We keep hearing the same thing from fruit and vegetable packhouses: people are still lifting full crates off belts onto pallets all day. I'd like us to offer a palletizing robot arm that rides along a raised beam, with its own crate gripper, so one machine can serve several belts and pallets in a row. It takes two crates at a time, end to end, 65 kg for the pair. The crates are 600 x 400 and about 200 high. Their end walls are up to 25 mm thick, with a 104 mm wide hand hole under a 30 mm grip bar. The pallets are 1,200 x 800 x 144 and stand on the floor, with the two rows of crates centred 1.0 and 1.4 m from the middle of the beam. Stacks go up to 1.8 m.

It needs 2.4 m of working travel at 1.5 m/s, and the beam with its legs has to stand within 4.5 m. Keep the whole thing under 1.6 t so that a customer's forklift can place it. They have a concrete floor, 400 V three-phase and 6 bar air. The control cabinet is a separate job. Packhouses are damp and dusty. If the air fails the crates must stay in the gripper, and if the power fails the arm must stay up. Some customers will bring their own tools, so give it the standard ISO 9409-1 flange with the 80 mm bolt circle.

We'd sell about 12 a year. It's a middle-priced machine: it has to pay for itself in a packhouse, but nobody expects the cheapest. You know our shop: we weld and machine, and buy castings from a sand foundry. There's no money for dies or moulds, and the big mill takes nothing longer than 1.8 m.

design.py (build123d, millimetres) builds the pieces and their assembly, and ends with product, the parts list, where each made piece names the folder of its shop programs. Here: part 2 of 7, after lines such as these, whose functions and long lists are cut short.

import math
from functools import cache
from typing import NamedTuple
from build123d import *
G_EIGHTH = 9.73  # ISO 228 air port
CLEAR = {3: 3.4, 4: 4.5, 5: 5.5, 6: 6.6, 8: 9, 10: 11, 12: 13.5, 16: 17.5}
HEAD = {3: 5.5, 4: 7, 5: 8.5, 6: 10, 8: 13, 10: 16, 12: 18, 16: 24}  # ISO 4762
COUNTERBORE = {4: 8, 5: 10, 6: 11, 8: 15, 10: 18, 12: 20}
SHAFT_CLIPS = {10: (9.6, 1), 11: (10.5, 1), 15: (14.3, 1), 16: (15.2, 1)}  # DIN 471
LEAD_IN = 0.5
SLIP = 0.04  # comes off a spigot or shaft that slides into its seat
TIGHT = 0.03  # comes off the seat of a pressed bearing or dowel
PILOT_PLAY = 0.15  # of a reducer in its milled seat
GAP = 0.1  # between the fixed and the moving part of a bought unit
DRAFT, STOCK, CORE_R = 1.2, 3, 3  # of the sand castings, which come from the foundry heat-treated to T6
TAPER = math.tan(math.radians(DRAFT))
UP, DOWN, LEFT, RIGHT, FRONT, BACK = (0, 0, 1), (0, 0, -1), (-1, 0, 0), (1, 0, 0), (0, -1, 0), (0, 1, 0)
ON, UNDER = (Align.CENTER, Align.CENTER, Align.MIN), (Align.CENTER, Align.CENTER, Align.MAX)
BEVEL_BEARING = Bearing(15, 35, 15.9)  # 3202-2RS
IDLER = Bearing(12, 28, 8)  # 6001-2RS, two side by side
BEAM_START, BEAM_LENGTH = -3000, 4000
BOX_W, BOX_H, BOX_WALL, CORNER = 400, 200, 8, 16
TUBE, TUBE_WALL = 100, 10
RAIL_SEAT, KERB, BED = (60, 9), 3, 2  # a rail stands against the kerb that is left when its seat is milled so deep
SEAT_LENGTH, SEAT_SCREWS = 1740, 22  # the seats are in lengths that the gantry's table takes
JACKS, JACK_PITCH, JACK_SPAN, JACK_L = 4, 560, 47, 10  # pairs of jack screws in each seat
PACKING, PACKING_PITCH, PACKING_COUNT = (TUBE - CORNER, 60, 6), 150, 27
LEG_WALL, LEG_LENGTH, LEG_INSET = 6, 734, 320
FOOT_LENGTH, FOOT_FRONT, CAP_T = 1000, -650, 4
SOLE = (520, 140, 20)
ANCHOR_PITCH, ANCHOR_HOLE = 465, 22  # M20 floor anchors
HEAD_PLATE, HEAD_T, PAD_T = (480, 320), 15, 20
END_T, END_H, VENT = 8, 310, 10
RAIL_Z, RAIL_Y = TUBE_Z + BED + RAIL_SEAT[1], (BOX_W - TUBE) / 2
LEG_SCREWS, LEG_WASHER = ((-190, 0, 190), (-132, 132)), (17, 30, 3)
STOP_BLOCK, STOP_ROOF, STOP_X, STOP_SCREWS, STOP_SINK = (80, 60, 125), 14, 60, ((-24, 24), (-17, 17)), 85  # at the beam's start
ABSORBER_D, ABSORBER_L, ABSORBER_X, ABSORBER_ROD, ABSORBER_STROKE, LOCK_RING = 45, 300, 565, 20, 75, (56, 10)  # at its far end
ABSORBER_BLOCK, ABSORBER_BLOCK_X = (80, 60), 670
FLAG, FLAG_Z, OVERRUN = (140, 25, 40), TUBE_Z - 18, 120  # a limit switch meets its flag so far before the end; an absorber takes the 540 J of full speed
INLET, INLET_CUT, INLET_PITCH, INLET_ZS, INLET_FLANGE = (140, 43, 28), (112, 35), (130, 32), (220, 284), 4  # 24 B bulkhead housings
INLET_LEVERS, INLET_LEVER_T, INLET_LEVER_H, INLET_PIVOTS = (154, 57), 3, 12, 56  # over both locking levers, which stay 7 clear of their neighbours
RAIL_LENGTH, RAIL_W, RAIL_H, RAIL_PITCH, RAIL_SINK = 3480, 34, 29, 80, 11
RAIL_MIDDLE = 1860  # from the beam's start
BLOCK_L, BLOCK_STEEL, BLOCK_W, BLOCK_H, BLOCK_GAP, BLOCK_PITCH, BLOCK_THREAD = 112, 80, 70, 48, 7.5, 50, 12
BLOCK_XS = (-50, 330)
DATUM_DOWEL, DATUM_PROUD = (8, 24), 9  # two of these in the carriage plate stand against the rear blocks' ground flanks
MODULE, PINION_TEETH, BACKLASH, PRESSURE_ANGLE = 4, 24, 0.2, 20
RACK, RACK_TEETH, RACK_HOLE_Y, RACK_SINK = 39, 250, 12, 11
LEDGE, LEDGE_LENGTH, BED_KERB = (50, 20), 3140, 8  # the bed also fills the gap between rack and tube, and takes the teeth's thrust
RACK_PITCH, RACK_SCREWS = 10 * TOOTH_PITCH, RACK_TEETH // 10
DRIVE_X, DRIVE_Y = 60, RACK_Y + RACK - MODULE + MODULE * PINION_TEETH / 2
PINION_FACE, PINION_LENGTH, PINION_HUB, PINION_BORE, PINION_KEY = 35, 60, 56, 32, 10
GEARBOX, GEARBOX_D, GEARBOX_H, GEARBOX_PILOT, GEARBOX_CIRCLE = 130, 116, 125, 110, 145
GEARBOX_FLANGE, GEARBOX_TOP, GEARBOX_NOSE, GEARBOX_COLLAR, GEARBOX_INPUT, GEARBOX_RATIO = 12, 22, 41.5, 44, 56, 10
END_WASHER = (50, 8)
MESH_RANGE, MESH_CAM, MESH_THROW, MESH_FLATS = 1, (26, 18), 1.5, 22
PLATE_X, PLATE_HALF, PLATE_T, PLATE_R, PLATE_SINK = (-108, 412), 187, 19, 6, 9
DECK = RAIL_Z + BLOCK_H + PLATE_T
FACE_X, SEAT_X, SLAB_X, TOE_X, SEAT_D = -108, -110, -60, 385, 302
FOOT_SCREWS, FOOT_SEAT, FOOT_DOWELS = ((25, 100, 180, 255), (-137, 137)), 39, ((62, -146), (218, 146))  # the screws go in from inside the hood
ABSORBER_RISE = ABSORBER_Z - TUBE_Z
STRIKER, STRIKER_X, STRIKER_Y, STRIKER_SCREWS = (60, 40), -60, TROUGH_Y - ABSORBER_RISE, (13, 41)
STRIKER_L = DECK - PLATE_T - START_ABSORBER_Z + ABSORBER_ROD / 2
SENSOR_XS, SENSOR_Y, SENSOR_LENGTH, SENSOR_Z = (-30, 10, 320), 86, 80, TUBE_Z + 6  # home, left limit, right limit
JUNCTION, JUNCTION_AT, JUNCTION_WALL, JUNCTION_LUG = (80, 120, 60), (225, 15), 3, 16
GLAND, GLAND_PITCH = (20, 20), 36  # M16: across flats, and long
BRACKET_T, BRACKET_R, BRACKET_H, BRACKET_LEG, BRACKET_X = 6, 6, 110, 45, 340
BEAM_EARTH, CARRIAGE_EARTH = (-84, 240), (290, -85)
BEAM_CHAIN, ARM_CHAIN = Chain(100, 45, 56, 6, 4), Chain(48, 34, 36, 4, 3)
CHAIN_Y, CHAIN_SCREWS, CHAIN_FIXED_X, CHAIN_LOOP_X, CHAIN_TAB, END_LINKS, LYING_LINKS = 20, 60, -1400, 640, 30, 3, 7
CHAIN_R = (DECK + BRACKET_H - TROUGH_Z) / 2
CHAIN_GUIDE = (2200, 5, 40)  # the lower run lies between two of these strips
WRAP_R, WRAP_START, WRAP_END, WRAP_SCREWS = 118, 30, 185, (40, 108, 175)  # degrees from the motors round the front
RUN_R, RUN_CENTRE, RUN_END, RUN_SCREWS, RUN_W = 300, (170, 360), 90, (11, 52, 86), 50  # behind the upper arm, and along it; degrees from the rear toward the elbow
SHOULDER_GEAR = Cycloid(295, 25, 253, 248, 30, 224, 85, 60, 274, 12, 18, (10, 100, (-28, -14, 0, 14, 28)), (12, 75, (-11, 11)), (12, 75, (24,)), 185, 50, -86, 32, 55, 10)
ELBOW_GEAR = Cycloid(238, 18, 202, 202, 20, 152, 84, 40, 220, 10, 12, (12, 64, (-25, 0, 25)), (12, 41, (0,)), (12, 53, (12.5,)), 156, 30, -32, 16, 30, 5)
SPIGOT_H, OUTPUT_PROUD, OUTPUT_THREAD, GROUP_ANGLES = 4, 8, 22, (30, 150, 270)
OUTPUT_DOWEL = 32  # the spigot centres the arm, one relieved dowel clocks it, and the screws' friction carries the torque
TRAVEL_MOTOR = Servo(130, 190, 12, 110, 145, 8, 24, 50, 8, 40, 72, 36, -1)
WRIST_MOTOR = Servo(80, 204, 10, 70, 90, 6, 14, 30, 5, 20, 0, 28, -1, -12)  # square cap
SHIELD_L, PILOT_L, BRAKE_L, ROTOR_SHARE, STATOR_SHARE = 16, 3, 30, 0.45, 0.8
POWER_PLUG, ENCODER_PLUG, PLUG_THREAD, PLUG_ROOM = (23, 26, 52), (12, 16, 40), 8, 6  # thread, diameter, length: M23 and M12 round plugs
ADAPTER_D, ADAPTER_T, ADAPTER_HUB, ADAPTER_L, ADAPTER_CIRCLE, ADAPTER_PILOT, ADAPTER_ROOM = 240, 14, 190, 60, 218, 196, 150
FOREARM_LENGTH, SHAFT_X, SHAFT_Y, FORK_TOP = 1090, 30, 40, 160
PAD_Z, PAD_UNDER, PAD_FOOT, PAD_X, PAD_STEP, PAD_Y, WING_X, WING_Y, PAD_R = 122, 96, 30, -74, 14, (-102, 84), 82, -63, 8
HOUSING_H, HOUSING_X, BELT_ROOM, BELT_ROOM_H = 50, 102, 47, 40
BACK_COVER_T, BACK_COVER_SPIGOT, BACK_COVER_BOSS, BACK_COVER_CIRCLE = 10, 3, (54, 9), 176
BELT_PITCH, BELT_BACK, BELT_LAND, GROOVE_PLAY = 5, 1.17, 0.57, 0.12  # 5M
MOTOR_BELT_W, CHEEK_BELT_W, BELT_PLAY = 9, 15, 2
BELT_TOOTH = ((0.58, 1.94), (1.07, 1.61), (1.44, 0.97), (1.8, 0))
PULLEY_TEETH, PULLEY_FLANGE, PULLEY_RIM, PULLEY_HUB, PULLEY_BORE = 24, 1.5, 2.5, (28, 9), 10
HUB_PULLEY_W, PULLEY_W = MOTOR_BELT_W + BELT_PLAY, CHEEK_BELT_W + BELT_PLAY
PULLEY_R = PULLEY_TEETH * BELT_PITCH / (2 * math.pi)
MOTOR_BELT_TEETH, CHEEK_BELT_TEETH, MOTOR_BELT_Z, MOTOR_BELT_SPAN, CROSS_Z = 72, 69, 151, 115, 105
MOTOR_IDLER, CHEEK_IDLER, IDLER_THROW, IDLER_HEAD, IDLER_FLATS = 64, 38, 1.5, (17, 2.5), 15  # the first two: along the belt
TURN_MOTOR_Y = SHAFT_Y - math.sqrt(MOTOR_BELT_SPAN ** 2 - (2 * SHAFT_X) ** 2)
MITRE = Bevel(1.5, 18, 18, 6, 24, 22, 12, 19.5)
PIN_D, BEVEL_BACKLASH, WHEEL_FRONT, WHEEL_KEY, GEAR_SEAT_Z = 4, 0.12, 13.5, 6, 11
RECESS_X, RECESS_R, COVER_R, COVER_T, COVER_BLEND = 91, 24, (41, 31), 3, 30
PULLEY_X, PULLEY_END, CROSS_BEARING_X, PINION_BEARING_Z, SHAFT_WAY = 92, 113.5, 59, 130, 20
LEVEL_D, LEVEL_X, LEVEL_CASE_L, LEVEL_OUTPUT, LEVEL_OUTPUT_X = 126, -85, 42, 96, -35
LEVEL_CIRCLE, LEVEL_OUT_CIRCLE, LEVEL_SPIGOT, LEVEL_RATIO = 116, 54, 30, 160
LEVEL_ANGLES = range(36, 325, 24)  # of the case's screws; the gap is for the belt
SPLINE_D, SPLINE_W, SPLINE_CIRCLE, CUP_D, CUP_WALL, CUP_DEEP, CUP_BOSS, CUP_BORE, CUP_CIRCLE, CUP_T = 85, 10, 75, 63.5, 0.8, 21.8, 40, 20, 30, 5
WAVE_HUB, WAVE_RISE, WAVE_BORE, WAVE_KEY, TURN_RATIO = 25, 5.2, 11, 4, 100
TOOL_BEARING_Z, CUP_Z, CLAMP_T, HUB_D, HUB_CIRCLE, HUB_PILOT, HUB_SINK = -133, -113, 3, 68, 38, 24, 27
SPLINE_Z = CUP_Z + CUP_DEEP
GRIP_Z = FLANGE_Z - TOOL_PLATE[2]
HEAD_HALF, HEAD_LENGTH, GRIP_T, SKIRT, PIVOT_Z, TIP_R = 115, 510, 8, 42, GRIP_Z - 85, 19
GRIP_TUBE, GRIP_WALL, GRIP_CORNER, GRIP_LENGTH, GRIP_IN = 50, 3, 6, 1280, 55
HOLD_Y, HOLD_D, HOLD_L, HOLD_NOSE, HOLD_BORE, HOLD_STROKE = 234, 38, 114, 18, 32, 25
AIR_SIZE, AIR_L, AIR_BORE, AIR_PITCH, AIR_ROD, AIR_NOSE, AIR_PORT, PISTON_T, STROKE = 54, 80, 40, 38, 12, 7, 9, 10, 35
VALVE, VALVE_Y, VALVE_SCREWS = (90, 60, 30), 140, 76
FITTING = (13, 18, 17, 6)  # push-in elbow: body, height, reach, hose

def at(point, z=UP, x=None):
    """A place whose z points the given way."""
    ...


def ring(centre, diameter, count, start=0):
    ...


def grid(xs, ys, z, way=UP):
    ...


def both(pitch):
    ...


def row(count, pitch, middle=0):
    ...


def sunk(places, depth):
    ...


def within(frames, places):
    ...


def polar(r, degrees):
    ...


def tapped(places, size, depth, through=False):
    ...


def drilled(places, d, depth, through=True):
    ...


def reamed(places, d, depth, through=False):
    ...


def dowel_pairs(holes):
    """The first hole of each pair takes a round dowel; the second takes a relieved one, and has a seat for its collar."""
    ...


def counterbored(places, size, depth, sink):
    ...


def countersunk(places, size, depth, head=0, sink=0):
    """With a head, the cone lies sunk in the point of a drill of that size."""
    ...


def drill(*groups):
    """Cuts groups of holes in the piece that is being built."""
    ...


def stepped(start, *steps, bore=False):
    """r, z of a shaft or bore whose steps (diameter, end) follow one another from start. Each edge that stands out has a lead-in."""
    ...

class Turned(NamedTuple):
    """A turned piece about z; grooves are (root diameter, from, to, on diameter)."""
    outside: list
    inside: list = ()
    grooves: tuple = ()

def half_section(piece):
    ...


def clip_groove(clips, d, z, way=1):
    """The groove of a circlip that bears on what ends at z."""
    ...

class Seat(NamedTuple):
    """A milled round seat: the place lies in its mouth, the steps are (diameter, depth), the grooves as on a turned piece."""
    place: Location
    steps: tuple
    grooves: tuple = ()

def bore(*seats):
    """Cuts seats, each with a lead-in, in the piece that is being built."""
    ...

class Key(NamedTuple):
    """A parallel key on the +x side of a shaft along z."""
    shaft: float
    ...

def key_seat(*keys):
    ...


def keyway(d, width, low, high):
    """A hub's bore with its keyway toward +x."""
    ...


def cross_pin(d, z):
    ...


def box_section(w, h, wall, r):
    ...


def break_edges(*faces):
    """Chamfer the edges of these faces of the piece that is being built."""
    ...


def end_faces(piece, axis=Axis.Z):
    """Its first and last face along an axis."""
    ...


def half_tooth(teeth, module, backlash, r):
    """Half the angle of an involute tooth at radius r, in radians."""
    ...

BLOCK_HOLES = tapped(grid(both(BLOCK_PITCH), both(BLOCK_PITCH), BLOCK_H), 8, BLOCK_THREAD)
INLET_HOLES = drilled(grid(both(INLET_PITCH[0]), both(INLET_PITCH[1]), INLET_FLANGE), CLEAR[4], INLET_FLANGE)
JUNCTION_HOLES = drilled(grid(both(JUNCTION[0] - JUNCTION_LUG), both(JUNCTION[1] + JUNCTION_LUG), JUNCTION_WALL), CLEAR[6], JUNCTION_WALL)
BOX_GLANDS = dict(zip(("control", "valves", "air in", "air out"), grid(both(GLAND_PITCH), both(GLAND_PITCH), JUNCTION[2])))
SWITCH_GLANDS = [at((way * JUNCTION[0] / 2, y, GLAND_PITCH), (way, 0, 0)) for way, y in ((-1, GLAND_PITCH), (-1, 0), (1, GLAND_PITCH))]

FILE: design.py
@cache
def make_inlet():
    with BuildPart() as inlet:
        with BuildSketch():
            RectangleRounded(*INLET[:2], INLET_FLANGE)
        extrude(amount=INLET_FLANGE)
        with BuildSketch():
            RectangleRounded(INLET_CUT[0] + 2 * INLET_FLANGE, INLET[1], INLET_FLANGE)
        extrude(amount=INLET[2])
        with BuildSketch(Plane.XY.offset(INLET[2])):
            RectangleRounded(*INLET_CUT, 2)
        extrude(amount=-INLET[2] / 2, mode=Mode.SUBTRACT)
        with Locations((0, 0, -END_T - INLET_FLANGE)):  # the insert and its contacts
            Box(INLET_CUT[0] - 8, INLET_CUT[1] - 4, END_T + 2 * INLET_FLANGE, align=ON)
        with Locations((0, 0, INLET[2] / 2)), GridLocations(8, 14, 12, 2):
            Cylinder(1.25, INLET[2] / 3, align=ON)
        with BuildSketch(Plane.XY.offset(INLET[2] / 2)):  # a locking lever round each end
            RectangleRounded(*INLET_LEVERS, 2 * INLET_LEVER_T)
            offset(amount=-INLET_LEVER_T, mode=Mode.SUBTRACT)
            Rectangle(INLET_PIVOTS - INLET_LEVER_H, INLET_LEVERS[1], mode=Mode.SUBTRACT)
        extrude(amount=INLET_LEVER_H)
        with Locations(*(at((x, way * INLET_LEVERS[1] / 2, (INLET[2] + INLET_LEVER_H) / 2), (0, way, 0)) for x in both(INLET_PIVOTS) for way in (-1, 1))):
            Cylinder(INLET_LEVER_H / 3, (INLET_LEVERS[1] - INLET[1]) / 2, align=UNDER)
        drill(INLET_HOLES)
    return inlet.part


@cache
def make_proximity_switch():
    with BuildPart() as switch:
        Cylinder(18 / 2, SENSOR_LENGTH, align=ON)
        chamfer(switch.edges().filter_by(GeomType.CIRCLE), LEAD_IN)
        with BuildSketch(Plane.XY.offset(DECK - SENSOR_Z)):  # its lock nut
            RegularPolygon(12, 6, major_radius=False)
        extrude(amount=4)
    return switch.part


@cache
def make_junction_box():
    with BuildPart() as box:
        Box(*JUNCTION, align=ON)
        fillet(box.edges().filter_by(Axis.Z), 2 * JUNCTION_WALL)
        Box(JUNCTION[0], JUNCTION[1] + 2 * JUNCTION_LUG, JUNCTION_WALL, align=ON)
        drill(JUNCTION_HOLES)
        for place in (*BOX_GLANDS.values(), *SWITCH_GLANDS):
            with BuildSketch(Plane(place)):
                RegularPolygon(GLAND[0] / 2, 6, major_radius=False)
            extrude(amount=GLAND[1])
    return box.part


# ---------------------------------------------------------------- energy chains
def chain_links(chain, path):
    """Side bands and cross bars along a path in x, y."""
    count = round(path.length / chain.pitch)
    station = cache(lambda k: (path.position_at(k / count), path.tangent_at(k / count).rotate(Axis.Z, 90)))
    face = lambda spots: Face(Wire.make_polygon([station(k)[0] + station(k)[1] * h for k, h in spots]))
    flank = lambda h: [(0, h), *(spot for k in range(1, count) for spot in ((k - 0.2, h), (k, 0.7 * h), (k + 0.2, h))), (count, h)]
    band = face([*flank(-chain.height / 2), *reversed(flank(chain.height / 2))])
    bars = [face([(k + 0.2, h - chain.bar / 2), (k + 0.8, h - chain.bar / 2), (k + 0.8, h + chain.bar / 2), (k + 0.2, h + chain.bar / 2)]) for k in range(count) for h in both(chain.height - chain.bar - 2)]
    add([*(Solid.extrude(band, (0, 0, chain.side)).moved(Pos(0, 0, z)) for z in (0, chain.width - chain.side)),
         *(Solid.extrude(bar, (0, 0, chain.width - chain.side)).moved(Pos(0, 0, chain.side / 2)) for bar in bars)])


def tab_holes(chain):
    """In an end bracket; the links run along +x from it and lie on y = 0."""
    pitch, size = (CHAIN_SCREWS, 6) if chain is BEAM_CHAIN else (CHAIN_SCREWS / 3, 5)
    return drilled([at((-CHAIN_TAB / 2, chain.bar, chain.width / 2 + z), BACK) for z in both(pitch)], CLEAR[size], chain.bar)


@cache
def make_chain_end(chain):
    with BuildPart() as end:
        chain_links(chain, Edge.make_line((0, chain.height / 2), (END_LINKS * chain.pitch, chain.height / 2)))
        with Locations((-CHAIN_TAB, 0)):
            Box(CHAIN_TAB + chain.pitch / 8, chain.bar, chain.width, align=Align.MIN)
        drill(tab_holes(chain))
    return end.part


@cache
def make_chain_bend():
    with BuildPart() as bend:
        chain_links(BEAM_CHAIN, Wire([Edge.make_line((-LYING_LINKS * BEAM_CHAIN.pitch, -CHAIN_R), (0, -CHAIN_R)), Edge.make_circle(CHAIN_R, start_angle=-90, end_angle=90)]))
    return bend.part


def chain_screws(places):
    """Holes in the band that lies on the disc, and holes for the key in the other."""
    return drilled(sunk(places, -ARM_CHAIN.side), CLEAR[5], ARM_CHAIN.side), drilled(sunk(places, -ARM_CHAIN.width), COUNTERBORE[5], ARM_CHAIN.side)


WRAP_PLACES, RUN_PLACES = (tuple(Pos(*polar(r, a)) for a in angles) for r, angles in ((WRAP_R, WRAP_SCREWS), (RUN_R, RUN_SCREWS)))


def make_fixed_links(r, start, end, places):
    with BuildPart() as chain:
        chain_links(ARM_CHAIN, Edge.make_circle(r, start_angle=start, end_angle=end))
        drill(*chain_screws(places))
    return chain.part


# ---------------------------------------------------------------- servo motors
def motor_screws(m, z=0):
    return ring(Pos(0, 0, z), m.circle, 4, 45)


def motor_key(m):
    return Key(m.shaft, m.key, m.key_l, -(m.shaft_l + PILOT_L) / 2)


def motor_outline(m, z, notched=True):
    with BuildSketch(Plane.XY.offset(z)) as outline:
        RectangleRounded(m.size, m.size, m.size / 12)
        if notched:
            with PolarLocations(m.circle / 2 + m.size / 4, 4, 45):
                SlotCenterToCenter(m.size / 2, HEAD[m.screw] + 2, mode=Mode.SUBTRACT)
    return outline.sketch


def sockets(m):
    """Where the power plug and the encoder plug are screwed on; z points along the lead."""
    power = Pos(m.size / 2 + POWER_PLUG[1] / 2 + PLUG_ROOM, m.plug_side, m.length - SHIELD_L - POWER_PLUG[1])
    encoder = Rot(0, 0, 45 * (m.plug_way > 0)) * Pos((m.cap or m.size) / 2, 0, m.length + m.cap_l / 2)
    return power * Rot(0, 90 - 90 * m.plug_way, 0) * Pos(0, 0, POWER_PLUG[1] / 2), encoder * Rot(0, 90, 0) * Pos(0, 0, PLUG_THREAD)


@cache
def make_motor_case(m):
    with BuildPart() as case:
        extrude(motor_outline(m, 0, notched=False), m.flange_t)
        extrude(motor_outline(m, 0), m.length - SHIELD_L)
        Cylinder(m.pilot / 2, PILOT_L, align=UNDER)
        with Locations((m.size / 2, m.plug_side, m.length - SHIELD_L - POWER_PLUG[1])):
            Box(POWER_PLUG[1] + PLUG_ROOM, POWER_PLUG[1], POWER_PLUG[1], align=(Align.MIN, Align.CENTER, Align.CENTER))
        with Locations(sockets(m)[0]):
            Cylinder(POWER_PLUG[0] / 2, PLUG_THREAD, align=ON)
        with Locations((0, 0, 2 * m.flange_t)):
            Cylinder(STATOR_SHARE * m.size / 2, m.length, align=ON, mode=Mode.SUBTRACT)
        Hole((m.shaft + GAP) / 2)
        drill(drilled(motor_screws(m, m.flange_t), CLEAR[m.screw], m.flange_t))
    return case.part


@cache
def make_motor_stator(m):
    with BuildPart() as stator:
        with BuildSketch(Plane.XY.offset(2 * m.flange_t)):
            Circle(STATOR_SHARE * m.size / 2)
            Circle(ROTOR_SHARE * m.size / 2 + 1, mode=Mode.SUBTRACT)
        extrude(amount=m.length - SHIELD_L - BRAKE_L - 3 * m.flange_t)
    return stator.part


@cache
def make_motor_rotor(m):
    with BuildPart() as rotor:
        revolve(half_section(Turned(stepped(-m.shaft_l, (m.shaft, 2 * m.flange_t + GAP), (ROTOR_SHARE * m.size, m.length - SHIELD_L - BRAKE_L - GAP), (m.shaft, m.length + m.cap_l / 2)))), Axis.Z)
        key_seat(motor_key(m))
    return rotor.part


@cache
def make_motor_brake(m):
    with BuildPart() as brake:
        with BuildSketch(Plane.XY.offset(m.length - SHIELD_L)):
            Circle(STATOR_SHARE * m.size / 2)
            Circle((m.shaft + GAP) / 2, mode=Mode.SUBTRACT)
        extrude(amount=-BRAKE_L)
    return brake.part


@cache
def make_motor_shield(m):
    with BuildPart() as shield:
        extrude(motor_outline(m, m.length - SHIELD_L), SHIELD_L)
        Hole((m.shaft + GAP) / 2)
    return shield.part


@cache
def make_motor_encoder(m):
    with BuildPart() as encoder:
        if m.cap:
            with Locations((0, 0, m.length)):
                Cylinder(m.cap / 2, m.cap_l, align=ON)
        else:
            extrude(motor_outline(m, m.length), m.cap_l)
        chamfer(encoder.faces().sort_by(Axis.Z)[-1].edges(), 1)
        with Locations(sockets(m)[1]):
            Cylinder(ENCODER_PLUG[1] / 2, 2 * PLUG_THREAD, align=UNDER)
            Cylinder(ENCODER_PLUG[0] / 2, PLUG_THREAD, align=ON)
        with Locations((0, 0, m.length)):
            Cylinder((m.shaft + GAP) / 2, m.cap_l / 2 + 1, align=ON, mode=Mode.SUBTRACT)
    return encoder.part


@cache
def make_plug(thread, d, length):
    with BuildPart() as plug:
        revolve(half_section(Turned(stepped(0, (d, 0.35 * length), (d - 3, 0.75 * length), (d - 6, length)), stepped(0, (thread, PLUG_THREAD + 1), (0, length), bore=True))), Axis.Z)
    return plug.part


# ---------------------------------------------------------------- reducers
GEARBOX_HOLES = drilled(ring(Pos(0, 0, GEARBOX_FLANGE), GEARBOX_CIRCLE, 4, 45), CLEAR[8], GEARBOX_FLANGE)
TRAVEL_MOTOR_SEAT = Pos(0, 0, GEARBOX_H) * Rot(0, 0, 45)
GEARBOX_THREADS = tapped(within(TRAVEL_MOTOR_SEAT, motor_screws(TRAVEL_MOTOR)), TRAVEL_MOTOR.screw, 16)
GEARBOX_END = -GEARBOX_NOSE - PINION_LENGTH + 2
GEARBOX_KEY = Key(PINION_BORE, PINION_KEY, 50, -GEARBOX_NOSE - PINION_LENGTH / 2 + 1)
GEARBOX_CENTRE = tapped([at((0, 0, GEARBOX_END), DOWN)], 12, 28)


@cache
def make_gearbox_case():
    with BuildPart() as case:
        with BuildSketch():
            RectangleRounded(GEARBOX, GEARBOX, GEARBOX_FLANGE)
        extrude(amount=GEARBOX_FLANGE)
        with BuildSketch(Plane(TRAVEL_MOTOR_SEAT)):
            RectangleRounded(GEARBOX, GEARBOX, GEARBOX_FLANGE)
        extrude(amount=-GEARBOX_TOP)
        Cylinder(GEARBOX_D / 2, GEARBOX_H, align=ON)
        Cylinder((GEARBOX_PILOT - SLIP) / 2, PLATE_T, align=UNDER)
        Hole((GEARBOX_COLLAR + GAP) / 2)
        bore(Seat(Pos(0, 0, GEARBOX_H), ((TRAVEL_MOTOR.pilot, PILOT_L + 1), (GEARBOX_INPUT + GAP, GEARBOX_H - GEARBOX_TOP))))
        drill(GEARBOX_HOLES, GEARBOX_THREADS)
    return case.part


@cache
def make_gearbox_output():
    with BuildPart() as shaft:
        revolve(half_section(Turned(stepped(GEARBOX_END, (PINION_BORE, -GEARBOX_NOSE), (GEARBOX_COLLAR, GEARBOX_TOP + GAP), (GEARBOX_INPUT, GEARBOX_H / 2)))), Axis.Z)
        key_seat(GEARBOX_KEY)
        drill(GEARBOX_CENTRE)
    return shaft.part


@cache
def make_gearbox_input():
    with BuildPart() as hub:
        revolve(half_section(Turned(stepped(GEARBOX_H / 2 + GAP, (GEARBOX_INPUT, GEARBOX_H - PILOT_L - 1)))), Axis.Z)
        keyway(TRAVEL_MOTOR.shaft, TRAVEL_MOTOR.key, GEARBOX_H - TRAVEL_MOTOR.shaft_l - GAP, GEARBOX_H)
    return hub.part


def case_screws(g, z=0):
    return ring(Pos(0, 0, z), g.circle, g.screws, 180 / g.screws)


def output_screws(rows, z):
    """One row of all three groups, in the reducer's frame."""
    _, radius, angles = rows
    return [Rot(0, 0, group + a + 180) * Pos(radius, 0, z) for group in GROUP_ANGLES for a in angles]


def output_threads(g):
    return [tapped(output_screws(rows, g.output_z), rows[0], OUTPUT_THREAD) for rows in (g.outer, g.inner)]


BACK_THREADS = {g: tapped(ring(at((0, 0, -g.pilot_l), DOWN), circle, 6), size, 14) for g, circle, size in ((SHOULDER_GEAR, ADAPTER_CIRCLE, 8), (ELBOW_GEAR, BACK_COVER_CIRCLE, 6))}
BACK_MOUTHS = {SHOULDER_GEAR: ADAPTER_PILOT, ELBOW_GEAR: ELBOW_GEAR.output - 2 * OUTPUT_PROUD}


@cache
def make_cycloid_case(g):
    """With ring pins, main bearings and lip seal."""
    with BuildPart() as case:
        revolve(half_section(Turned(stepped(-g.pilot_l, (g.pilot - PILOT_PLAY, 0), (g.flange, g.flange_t), (g.body, g.output_z - OUTPUT_PROUD)),
                                    stepped(-g.pilot_l, (BACK_MOUTHS[g], -OUTPUT_PROUD), (g.output + GAP, g.output_z - OUTPUT_PROUD), bore=True))), Axis.Z)
        drill(drilled(case_screws(g, g.flange_t), CLEAR[g.screw], g.flange_t), BACK_THREADS[g])
    return case.part


@cache
def make_cycloid_carrier(g):
    """With crankshafts and cycloid discs."""
    with BuildPart() as carrier:
        revolve(half_section(Turned(stepped(GAP - OUTPUT_PROUD, (g.output, g.output_z), (g.spigot - SLIP, g.output_z + SPIGOT_H)),
                                    stepped(GAP - OUTPUT_PROUD, (g.hub + GAP, g.output_z / 2 + GAP), (0, g.output_z + SPIGOT_H), bore=True))), Axis.Z)
        drill(*output_threads(g), reamed(output_screws(g.dowel, g.output_z)[:1], g.dowel[0] - TIGHT, OUTPUT_DOWEL / 2))
    return carrier.part


GEAR_THREAD = tapped([at((0, SHOULDER_GEAR.hub / 2, SHOULDER_GEAR.hub_z + SHOULDER_GEAR.bore_l / 2), BACK)], 6, SHOULDER_GEAR.hub / 4, through=True)
GEAR_HOLE = counterbored([Pos(0, 0, ELBOW_GEAR.output_z / 2)], 6, ELBOW_GEAR.output_z / 2 - ELBOW_GEAR.hub_z, 6.5)


@cache
def make_input_gear(g):
    with BuildPart() as gear:
        revolve(half_section(Turned(stepped(g.hub_z, (g.hub, g.hub_z + g.bore_l + OUTPUT_PROUD), (0.6 * g.hub, g.output_z / 4), (g.hub, g.output_z / 2)))), Axis.Z)
        keyway(g.bore, g.key, g.hub_z, g.hub_z + g.bore_l)
        drill(GEAR_THREAD if g is SHOULDER_GEAR else GEAR_HOLE)
    return gear.part


# the levelling unit: z runs from its seat in the cheek to the output
LEVEL_L = LEVEL_OUTPUT_X - LEVEL_X
LEVEL_HOLES = drilled([Pos(*polar(LEVEL_CIRCLE / 2, a), LEVEL_CASE_L) for a in LEVEL_ANGLES], CLEAR[5], LEVEL_CASE_L)
LEVEL_THREADS = tapped(ring(Pos(0, 0, LEVEL_L), LEVEL_OUT_CIRCLE, 10, 18), 8, 15)
PULLEY_KEY = Key(PULLEY_BORE, 3, 16, PULLEY_X + (PULLEY_W + PULLEY_FLANGE) / 2)
PULLEY_CLIP_X = PULLEY_X + PULLEY_W + PULLEY_FLANGE
PULLEY_GROOVE = clip_groove(SHAFT_CLIPS, PULLEY_BORE, PULLEY_CLIP_X)


@cache
def make_level_case():
    with BuildPart() as case:
        revolve(half_section(Turned(stepped(0, (LEVEL_D - SLIP, LEVEL_CASE_L)), stepped(0, (BEVEL_BEARING.bore + GAP, OUTPUT_PROUD), (LEVEL_OUTPUT + GAP, LEVEL_CASE_L), bore=True))), Axis.Z)
        drill(LEVEL_HOLES)
    return case.part


@cache
def make_level_output():
    with BuildPart() as cup:
        revolve(half_section(Turned(stepped(OUTPUT_PROUD + GAP, (LEVEL_OUTPUT, LEVEL_L), (LEVEL_SPIGOT - SLIP, LEVEL_L + SPIGOT_H)),
                                    stepped(OUTPUT_PROUD + GAP, (LEVEL_OUTPUT - 6, LEVEL_L / 2 + GAP), (0, LEVEL_L + SPIGOT_H), bore=True))), Axis.Z)
        drill(LEVEL_THREADS)
    return cup.part


@cache
def make_level_input():
    """The wave generator on its shaft; z runs outward from the middle of the wrist."""
    with BuildPart() as shaft:
        revolve(half_section(Turned(stepped(-LEVEL_X - LEVEL_L / 2, (LEVEL_OUTPUT - 6 - GAP, -LEVEL_X - OUTPUT_PROUD - GAP), (BEVEL_BEARING.bore, PULLEY_X), (PULLEY_BORE, PULLEY_END)), grooves=(PULLEY_GROOVE,))), Axis.Z)
        key_seat(PULLEY_KEY)
    return shaft.part


# the turning set: z from the wrist axis
SPLINE_HOLES = drilled(ring(at((0, 0, SPLINE_Z), DOWN), SPLINE_CIRCLE, 12, 15), CLEAR[4], SPLINE_W)
WAVE_TOP = SPLINE_Z + SPLINE_W + WAVE_RISE


def cup_screws(z):
    return ring(Pos(0, 0, z), CUP_CIRCLE, 8)


@cache
def make_circular_spline():
    with BuildPart() as spline:
        revolve(half_section(Turned(stepped(SPLINE_Z, (SPLINE_D - SLIP, SPLINE_Z + SPLINE_W)), stepped(SPLINE_Z, (CUP_D + GAP, SPLINE_Z + SPLINE_W), bore=True))), Axis.Z)
        drill(SPLINE_HOLES)
    return spline.part


@cache
def make_flexspline():
    with BuildPart() as cup:
        with Locations((0, 0, CUP_Z + LEAD_IN)):
            Cylinder(CUP_D / 2, CUP_DEEP + SPLINE_W - LEAD_IN, align=ON)
        fillet(cup.faces().sort_by(Axis.Z)[0].edges(), 3 * CUP_WALL)
        offset(amount=-CUP_WALL, openings=cup.faces().sort_by(Axis.Z)[-1])
        with Locations((0, 0, CUP_Z)):
            Cylinder(CUP_BOSS / 2, CUP_T, align=ON)
        drill(drilled([Pos(0, 0, CUP_Z + CUP_T)], CUP_BORE, CUP_T), drilled(cup_screws(CUP_Z + CUP_T), CLEAR[6], CUP_T))
    return cup.part


@cache
def make_wave_generator():
    with BuildPart() as plug:
        revolve(half_section(Turned(stepped(SPLINE_Z, (CUP_D - 2 * CUP_WALL - GAP, SPLINE_Z + SPLINE_W - LEAD_IN), (WAVE_HUB, WAVE_TOP)))), Axis.Z)
        keyway(WAVE_BORE, WAVE_KEY, SPLINE_Z, WAVE_TOP)
    return plug.part


# ---------------------------------------------------------------- bevel gears, couplings, pulleys and belts
@cache
def make_bevel(g):
    """A tooth points to +x."""
    cone = math.atan2(g.teeth, g.mate)
    reach, virtual = g.module * g.teeth / 2 / math.sin(cone), g.teeth / math.cos(cone)
    spot = lambda h, share=1: (share * (reach * math.sin(cone) + h * g.module * math.cos(cone)), share * (reach * math.cos(cone) - h * g.module * math.sin(cone)))
    small, line = 1 - g.face / reach, Vector(math.sin(cone), 0, math.cos(cone))
    front = spot(-1.6, small)[1] if g.pin else WHEEL_FRONT
    flank = [(h, math.pi / virtual - half_tooth(virtual, g.module, BEVEL_BACKLASH, (virtual / 2 + h) * g.module)) for h in (-1.25, -0.6, 0, 0.6, 1.2)]
    rays = [Vector(spot(h)[0], 0, spot(h)[1]).rotate(Axis.Z, math.degrees(a / math.cos(cone))) for h, a in [*flank, *((h, -a) for h, a in reversed(flank))]]
    toe, heel = ([r * (far / r.dot(line)) for r in rays] for far in (reach - g.face - 1, reach + 1))
    gap = Solid(Shell([Face(Wire.make_polygon(p)) for p in (toe, heel, *((toe[k - 1], toe[k], heel[k], heel[k - 1]) for k in range(len(rays))))]))
    with BuildPart() as gear:
        revolve(half_section(Turned([(spot(-1.6, small)[0], front), spot(1, small), spot(1), spot(-1.6), (g.hub / 2, spot(-1.6)[1]), (g.hub / 2, g.back)])), Axis.Z)
        with PolarLocations(0, g.teeth, 180 / g.teeth):
            add(gap, mode=Mode.SUBTRACT)
        if g.pin:
            drill(drilled([Pos(0, 0, g.back)], g.bore, g.back), cross_pin(g.hub, g.pin))
        else:
            keyway(g.bore, WHEEL_KEY, 0, g.back)
    return gear.part


@cache
def make_coupling(outside, length, m, driven):
    """A steel bellows between two keyed hubs; it takes 0.2 of offset between the shafts."""
    hub, fold = length / 3, length / 21
    with BuildPart() as coupling:
        revolve(half_section(Turned(stepped(0, (outside, length)), grooves=tuple((outside - 6, hub + k * fold, hub + (k + 1) * fold, outside) for k in range(0, 7, 2)))), Axis.Z)
        keyway(driven.shaft, driven.width, 0, hub)
        keyway(m.shaft, m.key, 2 * hub, length)
        with Locations((0, 0, hub)):
            Cylinder(outside / 2 - 4, hub, align=ON, mode=Mode.SUBTRACT)
    return coupling.part


HUB_SCREW_Z = -(HUB_PULLEY_W + PULLEY_HUB[1]) / 2 - PULLEY_FLANGE
HUB_THREAD = tapped([at((0, PULLEY_HUB[0] / 2, HUB_SCREW_Z), BACK)], 4, PULLEY_HUB[0] / 2 - 2, through=True)


@cache
def make_pulley(hub=False):
    """The teeth are centred on z = 0, a groove points to +x, flange and hub lie below."""
    r, width = PULLEY_R - BELT_LAND - GROOVE_PLAY / 4, HUB_PULLEY_W if hub else PULLEY_W
    groove = [(r - depth - GROOVE_PLAY * bool(depth), math.degrees((u + GROOVE_PLAY) / r)) for u, depth in BELT_TOOTH]
    with BuildPart() as pulley:
        with BuildSketch():
            Polygon(*(polar(h, k * 360 / PULLEY_TEETH + a) for k in range(PULLEY_TEETH) for h, a in [*((h, -a) for h, a in reversed(groove)), *groove]), align=None)
        extrude(amount=width / 2, both=True)
        with Locations((0, 0, -width / 2)):
            Cylinder(PULLEY_R + PULLEY_RIM, PULLEY_FLANGE, align=UNDER)
            if hub:
                Cylinder(PULLEY_HUB[0] / 2, PULLEY_FLANGE + PULLEY_HUB[1], align=UNDER)
        keyway(*((WRIST_MOTOR.shaft, WRIST_MOTOR.key) if hub else (PULLEY_BORE, PULLEY_KEY.width)), -2 * PULLEY_W, PULLEY_W)
        if hub:
            drill(HUB_THREAD)
    return pulley.part


class Belt(NamedTuple):
    """The first pulley lies at the origin with a groove at the given angle, the second on +x, and the idler on the back of the strand on +y."""
    teeth: int
    width: float
    span: float
    groove: float
    idler_x: float

    def course(self, idler_y):
        """Clockwise round the pitch line, for each wheel: its centre, its radius (negative on the back), the heading on it, the turn round it, and the strand that follows."""
        wheels = [(Vector(), PULLEY_R), (Vector(self.idler_x, idler_y), -IDLER.outside / 2 - BELT_BACK), (Vector(self.span, 0), PULLEY_R)]
        course, heading = [], math.pi
        for (centre, r), (goal, next_r) in zip(wheels, wheels[1:] + wheels[:1]):
            way = goal - centre
            lean = math.asin((r - next_r) / way.length)
            turn = math.remainder(heading - math.atan2(way.Y, way.X) + lean - math.copysign(math.pi, r), 2 * math.pi) + math.copysign(math.pi, r)
            course.append((centre, r, heading, turn, way.length * math.cos(lean)))
            heading -= turn
        return course

    @cache
    def idler(self):
        """Where it makes the belt taut."""
        low, high = -PULLEY_R, PULLEY_R + IDLER.outside / 2
        while high - low > 1e-6:
            y = (low + high) / 2
            low, high = (y, high) if sum(r * turn + strand for _, r, _, turn, strand in self.course(y)) > self.teeth * BELT_PITCH else (low, y)
        return Pos(self.idler_x, low)

    def point(self, s, h):
        """s along the belt, clockwise from where it meets the first pulley, and h outside the pitch line."""
        s %= self.teeth * BELT_PITCH
        for centre, r, heading, turn, strand in self.course(self.idler().position.Y):
            if s < r * turn + strand + 1e-4:
                way = math.degrees(heading - min(s, r * turn) / r)
                return tuple(centre + polar(r + h, way + 90) + polar(max(s - r * turn, 0), way))[:2]
            s -= r * turn + strand

    def second_groove(self):
        return self.groove - math.degrees(self.span / PULLEY_R)

@cache
def make_belt(b):
    tooth, first, s = [*((-u, depth) for u, depth in reversed(BELT_TOOTH)), *BELT_TOOTH], PULLEY_R * math.radians(270 - b.groove), 0
    with BuildPart() as belt:
        with BuildSketch():
            with BuildLine():
                for _, r, _, turn, strand in b.course(b.idler().position.Y):
                    arc = ThreePointArc(*(b.point(s + share * r * turn, BELT_BACK) for share in (0, 0.5, 1)))
                    s += r * turn + strand
                    Line(arc @ 1, b.point(s * (s < b.teeth * BELT_PITCH - 1), BELT_BACK))
            make_face()
            Polygon(*reversed([b.point(first + k * BELT_PITCH + u, -BELT_LAND - depth) for k in range(b.teeth) for u, depth in tooth]), align=None, mode=Mode.SUBTRACT)
        extrude(amount=b.width / 2, both=True)
    return belt.part


# every gear and pulley is turned so that its teeth meet its mate's
HALF_TOOTH = 180 / MITRE.teeth
BELT_HEADING = math.degrees(math.atan2(TURN_MOTOR_Y - SHAFT_Y, -2 * SHAFT_X))
MOTOR_BELT = Belt(MOTOR_BELT_TEETH, MOTOR_BELT_W, MOTOR_BELT_SPAN, BELT_HEADING - HALF_TOOTH, MOTOR_IDLER)
CHEEK_BELT = Belt(CHEEK_BELT_TEETH, CHEEK_BELT_W, CROSS_Z, 180, CHEEK_IDLER)
MOTOR_BELT_AT = Pos(SHAFT_X, SHAFT_Y, MOTOR_BELT_Z) * Rot(0, 0, BELT_HEADING) * Rot(180, 0, 0)
CHEEK_BELTS_AT = {way: at((way * PULLEY_KEY.z, 0, CROSS_Z), (way, 0, 0), DOWN) for way in (-1, 1)}
# an idler's place lies on the wall that it is screwed to, with its screw toward -x
MOTOR_IDLER_AT = at((*tuple((MOTOR_BELT_AT * MOTOR_BELT.idler()).position)[:2], PAD_Z + BELT_ROOM_H), DOWN)
CHEEK_IDLERS_AT = {way: p * CHEEK_BELT.idler() * Pos(0, 0, RECESS_X - PULLEY_KEY.z) for way, p in CHEEK_BELTS_AT.items()}


# ---------------------------------------------------------------- air: z runs from a cylinder's front face to its rear
AIR_THREADS = tapped(grid(both(AIR_PITCH), both(AIR_PITCH), 0, DOWN), 6, 12)
AIR_PORTS = tapped([at((0, -AIR_SIZE / 2, z), FRONT) for z in (AIR_PORT, AIR_L - AIR_PORT)], G_EIGHTH, 6)
HOLD_PORTS = tapped([at((0, -HOLD_D / 2, z), FRONT) for z in (AIR_PORT, HOLD_L - AIR_PORT)], G_EIGHTH, 6)
ROD_THREAD = tapped([at((0, 0, -AIR_NOSE), DOWN)], 8, 14)
PISTON_Z = 2 * AIR_PORT
HOLD_REACH = GRIP_Z - PIVOT_Z - GRIP_TUBE / 2
VALVE_HOLES = drilled(grid(both(VALVE_SCREWS), [0], -VALVE[2], DOWN), CLEAR[5], VALVE[2])


@cache
def make_hook_cylinder():
    with BuildPart() as body:
        with BuildSketch():
            RectangleRounded(AIR_SIZE, AIR_SIZE, AIR_PORT / 2)
            with Locations(*((x, y) for x in both(AIR_SIZE) for y in both(AIR_PITCH / 2)), *((x, AIR_SIZE / 2) for x in both(AIR_PITCH / 2))):  # grooves for the sensors
                Circle(3, mode=Mode.SUBTRACT)
        extrude(amount=AIR_L)
        with Locations((0, 0, PISTON_Z)):
            Cylinder(AIR_BORE / 2, STROKE + PISTON_T, align=ON, mode=Mode.SUBTRACT)
            Cylinder((AIR_ROD + GAP) / 2, PISTON_Z, align=UNDER, mode=Mode.SUBTRACT)
        drill(AIR_THREADS, AIR_PORTS)
    return body.part


@cache
def make_hook_rod():
    with BuildPart() as rod:
        revolve(half_section(Turned(stepped(-AIR_NOSE, (AIR_ROD, PISTON_Z + STROKE), (AIR_BORE - GAP, PISTON_Z + STROKE + PISTON_T)))), Axis.Z)
        drill(ROD_THREAD)
    return rod.part


@cache
def make_hold_cylinder():
    with BuildPart() as body:
        revolve(half_section(Turned(stepped(-HOLD_NOSE, (22, 0), (HOLD_D, 3 * AIR_PORT), (HOLD_D - 3, HOLD_L - 3 * AIR_PORT), (HOLD_D, HOLD_L)))), Axis.Z)
        with Locations((0, 0, 2 * PISTON_Z)):
            Cylinder(HOLD_BORE / 2, HOLD_STROKE + PISTON_T, align=ON, mode=Mode.SUBTRACT)
            Cylinder((AIR_ROD + GAP) / 2, 2 * PISTON_Z + HOLD_NOSE, align=UNDER, mode=Mode.SUBTRACT)
        drill(HOLD_PORTS)
    return body.part


@cache
def make_hold_rod():
    with BuildPart() as rod:
        revolve(half_section(Turned(stepped(-HOLD_REACH, (AIR_ROD, 2 * PISTON_Z), (HOLD_BORE - GAP, 2 * PISTON_Z + PISTON_T)))), Axis.Z)
    return rod.part


@cache
def make_air_elbow():
    """The hose leaves along +x."""
    d, height, reach, hose = FITTING
    with BuildPart() as elbow:
        Cylinder(G_EIGHTH / 2, hose - 1, align=UNDER)
        with BuildSketch():
            RegularPolygon(d / 2, 6, major_radius=False)
        extrude(amount=height - d)
        Cylinder(d / 2 - 1, height, align=ON)
        with Locations(at((0, 0, height - d / 2), RIGHT)):
            Cylinder(d / 2 - 1.5, reach, align=ON)
        drill(drilled([at((reach, 0, height - d / 2), RIGHT)], hose, reach / 2))
    return elbow.part


@cache
def make_valve_block():
    with BuildPart() as block:
        Box(*VALVE, align=UNDER)
        fillet(block.edges().filter_by(Axis.Z), 3)
        drill(VALVE_HOLES)
    return block.part


# ================================================================ made pieces
# ---------------------------------------------------------------- beam and legs: sawn pieces lie along x, plates on z = 0
BEAM_BOX_HOLES = tapped(grid([CHAIN_FIXED_X - CHAIN_TAB / 2 - BEAM_START], [CHAIN_Y + y for y in both(CHAIN_SCREWS)], BOX_H / 2), 6, BOX_WALL, through=True)
SEAT_HOLES = drilled(grid(row(SEAT_SCREWS, RAIL_PITCH), [0], RAIL_SEAT[1]), CLEAR[8], RAIL_SEAT[1])
JACK_THREADS = [tapped(grid(row(JACKS, JACK_PITCH), [y], 0, DOWN), 6, RAIL_SEAT[1] + KERB * (y > 0), through=True) for y in both(JACK_SPAN)]
RAIL_THREADS = tapped(grid(row(2 * SEAT_SCREWS, RAIL_PITCH, RAIL_MIDDLE), [0], TUBE / 2), 8, TUBE_WALL, through=True)
STOP_THREADS = tapped(grid([STOP_X + x for x in STOP_SCREWS[0]], STOP_SCREWS[1], TUBE / 2), 8, TUBE_WALL, through=True)
STOP_HOLES = counterbored(grid(*STOP_SCREWS, STOP_BLOCK[2]), 8, STOP_BLOCK[2], STOP_SINK)
ABSORBER_BORE = Seat(at((ABSORBER_BLOCK[0] / 2, 0, ABSORBER_RISE), RIGHT), ((ABSORBER_D + 1, ABSORBER_BLOCK[0]),))
LEDGE_THREADS = tapped(grid(row(RACK_SCREWS, RACK_PITCH), [RACK_HOLE_Y], -BED), 10, LEDGE[1], through=True)
INLET_THREADS = tapped(within([Pos(0, z, END_T - INLET_FLANGE) for z in INLET_ZS], INLET_HOLES.places), 4, END_T, through=True)
BEAM_EARTH_THREAD = tapped([at((*BEAM_EARTH, 0), DOWN, BACK)], 6, END_T, through=True)
BEAM_PAD_THREADS = tapped(grid(*LEG_SCREWS, 0, DOWN), 16, PAD_T, through=True)
LEG_VENT = drilled([Pos(LEG_LENGTH / 10, 0, BOX_H / 2)], VENT, LEG_WALL)


def make_beam_box():
    with BuildPart() as box:
        extrude(box_section(BOX_W, BOX_H, BOX_WALL, CORNER), BEAM_LENGTH)
        drill(BEAM_BOX_HOLES)
    return box.part


def make_front_rail_tube():
    with BuildPart() as tube:
        extrude(box_section(TUBE, TUBE, TUBE_WALL, CORNER), BEAM_LENGTH)
        drill(RAIL_THREADS)
    return tube.part


def make_rear_rail_tube():
    with BuildPart() as tube:
        add(make_front_rail_tube())
        drill(STOP_THREADS)
    return tube.part


def make_packing():
    """A row of these carries each rail tube on the box; their ends show in the seam, where they are welded."""
    with BuildPart() as packing:
        Box(*PACKING)
    return packing.part


def make_rail_seat():
    half, top = RAIL_SEAT[0] / 2, RAIL_SEAT[1]
    with BuildPart() as seat:
        with BuildSketch(Plane.YZ):
            Polygon((-half, 0), (half, 0), (half, top + KERB), (RAIL_W / 2, top + KERB), (RAIL_W / 2, top), (-half, top), align=None)
        extrude(amount=SEAT_LENGTH / 2, both=True)
        break_edges(*end_faces(seat, Axis.X))
        drill(SEAT_HOLES, *JACK_THREADS)
    return seat.part


def make_seat_bed():
    """From the seat's underside."""
    with BuildPart() as bed:
        Box(SEAT_LENGTH, RAIL_SEAT[0], BED, align=UNDER)
        drill(drilled(sunk(SEAT_HOLES.places, RAIL_SEAT[1]), CLEAR[8], BED), drilled(grid(row(JACKS, JACK_PITCH), both(JACK_SPAN), 0), 6, BED))
    return bed.part


def make_rack_ledge():
    """x runs along the rack's lower rear edge."""
    with BuildPart() as ledge:
        with Locations((0, LEDGE[0] / 2 - BED_KERB, -BED)):
            Box(LEDGE_LENGTH, *LEDGE, align=UNDER)
        drill(LEDGE_THREADS)
    return ledge.part


def make_rack_bed():
    front = RACK - 3 * MODULE
    with BuildPart() as bed:
        with BuildSketch(Plane.YZ):
            Polygon((-BED_KERB, -BED), (front, -BED), (front, 0), (0, 0), (0, BED_KERB), (-BED_KERB, BED_KERB), align=None)
        extrude(amount=LEDGE_LENGTH / 2, both=True)
        drill(drilled(sunk(LEDGE_THREADS.places, -BED), CLEAR[10], BED))
    return bed.part


def make_switch_flag():
    with BuildPart() as flag:
        Box(*FLAG)
    return flag.part


def make_chain_guide():
    with BuildPart() as guide:
        Box(*CHAIN_GUIDE)
    return guide.part


def make_stop_block():
    with BuildPart() as block:
        Box(*STOP_BLOCK, align=ON)
        chamfer(block.edges().filter_by(Axis.X).group_by(Axis.Z)[-1], STOP_ROOF)
        drill(STOP_HOLES)
    return block.part


def absorber_block_outline():
    with BuildSketch(Plane.YZ) as outline:
        Rectangle(ABSORBER_BLOCK[1], ABSORBER_RISE, align=(Align.CENTER, Align.MIN))
        with Locations((0, ABSORBER_RISE)):
            Circle(ABSORBER_BLOCK[1] / 2)
    return outline.sketch


def make_absorber_block():
    with BuildPart() as block:
        extrude(absorber_block_outline(), ABSORBER_BLOCK[0] / 2, both=True)
        bore(ABSORBER_BORE)
    return block.part


def make_end_plate():
    with BuildPart() as plate:
        with BuildSketch():
            RectangleRounded(BOX_W, END_H, CORNER, align=(Align.CENTER, Align.MIN))
            with Locations((0, 2 * CORNER), *((y, BOX_H + 2 * CORNER) for y in both(2 * RAIL_Y))):
                Circle(VENT / 2, mode=Mode.SUBTRACT)
        extrude(amount=END_T)
        break_edges(*end_faces(plate))
    return plate.part


def make_connector_plate():
    with BuildPart() as plate:
        add(make_end_plate())
        with BuildSketch():
            with Locations(*((0, z) for z in INLET_ZS)):
                RectangleRounded(*INLET_CUT, 2)
        extrude(amount=END_T, mode=Mode.SUBTRACT)
        drill(INLET_THREADS, BEAM_EARTH_THREAD)
    return plate.part


def make_beam_pad():
    with BuildPart() as pad:
        with BuildSketch():
            RectangleRounded(*HEAD_PLATE, CORNER)
        extrude(amount=PAD_T)
        drill(BEAM_PAD_THREADS)
    return pad.part


def make_leg_head():
    with BuildPart() as head:
        with BuildSketch():
            RectangleRounded(*HEAD_PLATE, CORNER)
            with Locations(*grid(*LEG_SCREWS, 0)):
                Circle(CLEAR[16] / 2, mode=Mode.SUBTRACT)
        extrude(amount=HEAD_T)
        break_edges(*end_faces(head))
    return head.part


def make_leg():
    with BuildPart() as leg:
        extrude(box_section(BOX_W, BOX_H, LEG_WALL, CORNER), LEG_LENGTH)
        break_edges(*end_faces(leg, Axis.X))
        drill(LEG_VENT)
    return leg.part


def make_foot():
    with BuildPart() as foot:
        extrude(box_section(BOX_W, BOX_H, LEG_WALL, CORNER), FOOT_LENGTH)
        break_edges(*end_faces(foot, Axis.X))
    return foot.part


def make_foot_cap():
    with BuildPart() as cap:
        with BuildSketch():
            RectangleRounded(BOX_W - LEG_WALL, BOX_H - LEG_WALL, CORNER - LEG_WALL / 2)
            with Locations((0, CORNER - BOX_H / 2)):
                Circle(VENT / 2, mode=Mode.SUBTRACT)
        extrude(amount=CAP_T)
        break_edges(end_faces(cap)[1])
    return cap.part


def make_sole():
    with BuildPart() as sole:
        with BuildSketch():
            RectangleRounded(*SOLE[:2], CORNER)
            with GridLocations(ANCHOR_PITCH, 0, 2, 1):
                Circle(ANCHOR_HOLE / 2, mode=Mode.SUBTRACT)
        extrude(amount=SOLE[2])
        break_edges(*end_faces(sole))
    return sole.part


# ---------------------------------------------------------------- carriage: z from the top of its plate
PINION = Turned(stepped(0, (MODULE * (PINION_TEETH + 2), PINION_FACE), (PINION_HUB, PINION_LENGTH)), stepped(0, (PINION_BORE, PINION_LENGTH), bore=True))
END_WASHER_RING = Turned(stepped(0, END_WASHER))
END_WASHER_HOLE = countersunk([Pos(0, 0, END_WASHER[1])], 12, END_WASHER[1])
DRIVE_AT, JUNCTION_PLACE = Pos(DRIVE_X, DRIVE_Y), Pos(*JUNCTION_AT)
BLOCK_PLACES = grid(BLOCK_XS, both(2 * RAIL_Y), -PLATE_T - BLOCK_H)
BRACKET_AT, STRIKER_AT = Pos(BRACKET_X, CHAIN_Y), Pos(STRIKER_X, STRIKER_Y, -PLATE_T)
STRIKER_THREADS = tapped(grid(STRIKER_SCREWS, [0], 0), 12, 25)
BRACKET_FOOT_SCREWS = grid([CHAIN_TAB / 2 - BRACKET_LEG], both(CHAIN_SCREWS), BRACKET_T)
BRACKET_THREADS = tapped(grid([BRACKET_LEG - CHAIN_TAB / 2], both(CHAIN_SCREWS), BRACKET_H), 6, BRACKET_T, through=True)
MESH_CAM_AT = DRIVE_AT * Pos(0, (GEARBOX + MESH_CAM[0]) / 2)
MESH_CAM_RING = Turned(stepped(0, MESH_CAM))
MESH_CAM_HOLE = drilled([Pos(MESH_THROW, 0, MESH_CAM[1])], CLEAR[8], MESH_CAM[1])
PLATE_HOLES = {
    "runner blocks": counterbored(sunk(within(BLOCK_PLACES, BLOCK_HOLES.places), -PLATE_T), 8, PLATE_T, PLATE_SINK),
    "pedestal": tapped(grid(*FOOT_SCREWS, 0), 12, PLATE_T, through=True),
    "striker": drilled(sunk(within(STRIKER_AT, STRIKER_THREADS.places), -PLATE_T), CLEAR[12], PLATE_T),
    **dowel_pairs(reamed([Pos(*p) for p in FOOT_DOWELS], 12 - TIGHT, PLATE_T, through=True)),
    "datum": reamed(grid(BLOCK_XS, [RAIL_Y - (BLOCK_W + DATUM_DOWEL[0]) / 2], 0), DATUM_DOWEL[0] - TIGHT, PLATE_T, through=True),
    "gearbox": tapped([*sunk(within(DRIVE_AT, GEARBOX_HOLES.places), GEARBOX_FLANGE), MESH_CAM_AT * Pos(MESH_THROW, 0)], 8, PLATE_T, through=True),
    "switches": tapped(grid(SENSOR_XS, [SENSOR_Y], 0), 18, PLATE_T, through=True),
    "earth": tapped([at((*CARRIAGE_EARTH, 0), UP, BACK)], 6, PLATE_T, through=True),
    "box and bracket": tapped(sunk(within(JUNCTION_PLACE, JUNCTION_HOLES.places), JUNCTION_WALL) + sunk(within(BRACKET_AT, BRACKET_FOOT_SCREWS), BRACKET_T), 6, PLATE_T, through=True)}


def make_pinion():
    pitch, base = MODULE * PINION_TEETH / 2, MODULE * PINION_TEETH / 2 * math.cos(math.radians(PRESSURE_ANGLE))
    radii, root = [base + (pitch + 1.1 * MODULE - base) * (k / 5) ** 1.5 for k in range(6)], pitch - 1.25 * MODULE
    flank = [polar(r, math.degrees(math.pi / PINION_TEETH - half_tooth(PINION_TEETH, MODULE, BACKLASH, r))) for r in (root, *radii)]
    with BuildSketch() as gap:
        with BuildLine():
            Line(*flank[:2])
            Spline(*flank[1:])
            mirror(about=Plane.XZ)
            ThreePointArc(flank[0], (root, 0), (flank[0][0], -flank[0][1]))
            Line(flank[-1], (flank[-1][0], -flank[-1][1]))
        make_face()
        fillet(gap.vertices().group_by(Axis.X)[0], 0.42 * MODULE)
    cutter = Solid.extrude(gap.face(), (0, 0, PINION_FACE))
    with BuildPart() as pinion:
        revolve(half_section(PINION), Axis.Z)
        with PolarLocations(0, PINION_TEETH, 180 / PINION_TEETH):
            add(cutter, mode=Mode.SUBTRACT)
        keyway(PINION_BORE, PINION_KEY, 0, PINION_LENGTH)
    return pinion.part


def make_end_washer():
    with BuildPart() as washer:
        revolve(half_section(END_WASHER_RING), Axis.Z)
        drill(END_WASHER_HOLE)
    return washer.part


def make_mesh_cam():
    with BuildPart() as cam:
        revolve(half_section(MESH_CAM_RING), Axis.Z)
        with Locations(*grid([0], both(MESH_FLATS + MESH_CAM[0]), GEARBOX_FLANGE)):
            Box(MESH_CAM[0], MESH_CAM[0], MESH_CAM[1], align=ON, mode=Mode.SUBTRACT)
        drill(MESH_CAM_HOLE)
    return cam.part


def gearbox_seat():
    with BuildSketch(Plane(DRIVE_AT)) as seat:
        SlotCenterToCenter(MESH_RANGE, GEARBOX_PILOT, rotation=90)
    return seat.sketch


def make_carriage_plate():
    with BuildPart() as plate:
        with BuildSketch():
            with Locations((sum(PLATE_X) / 2, 0)):
                RectangleRounded(PLATE_X[1] - PLATE_X[0], 2 * PLATE_HALF, PLATE_R)
        extrude(amount=-PLATE_T)
        break_edges(*end_faces(plate))
        extrude(gearbox_seat(), -PLATE_T, mode=Mode.SUBTRACT)
        chamfer(plate.faces().sort_by(Axis.Z)[-1].inner_wires().edges(), LEAD_IN)
        drill(*PLATE_HOLES.values())
    return plate.part


def make_striker():
    """It hangs in the trough, and meets the absorber at the beam's start."""
    with BuildPart() as striker:
        Box(*STRIKER, STRIKER_L, align=(Align.MIN, Align.CENTER, Align.MAX))
        drill(STRIKER_THREADS)
    return striker.part


def make_chain_bracket():
    half, bend = BRACKET_T / 2, BRACKET_R + BRACKET_T / 2
    with BuildPart() as bracket:
        with BuildSketch(Plane.XZ):
            Polygon((-BRACKET_LEG, 0), (half, 0), (half, BRACKET_H - BRACKET_T), (BRACKET_LEG, BRACKET_H - BRACKET_T), (BRACKET_LEG, BRACKET_H), (-half, BRACKET_H), (-half, BRACKET_T), (-BRACKET_LEG, BRACKET_T), align=None)
        extrude(amount=BEAM_CHAIN.width / 2, both=True)
        corners = lambda zs: [e for e in bracket.edges().filter_by(Axis.Y) if abs(e.center().X) < BRACKET_T and round(e.center().Z) in zs]
        fillet(corners((0, BRACKET_H)), bend + half)
        fillet(corners((BRACKET_T, BRACKET_H - BRACKET_T)), bend - half)
        drill(drilled(BRACKET_FOOT_SCREWS, CLEAR[6], BRACKET_T), BRACKET_THREADS)
    return bracket.part


# ---------------------------------------------------------------- pedestal and shoulder
def rear_wall(x, z):
    return Pos(x, PLATE_HALF - (x - SLAB_X) * TAPER, z) * Rot(0, 0, -DRAFT) * at((0, 0, 0), BACK)


def spoke(angle):
    return Rot(-angle, 0, 0)


def on_spoke(angle, *spots):
    """y, z of spots that are given across and along a spoke."""
    return [tuple(Vector(0, *p).rotate(Axis.X, -angle))[1:] for p in spots]


def dog_face(s, *reaches, short=0):
    """Spots of the face that meets this stop, seen from the upper arm."""
    return on_spoke(s.angle + s.met, *((s.way * (s.length + short), v) for v in reaches))


def pad_seat(s, draft=0):
    return spoke(s.angle) * Pos(s.x, 0, s.reach) * Rot(0, 0, s.way * draft) * at((0, 0, 0), (0, s.way, 0))
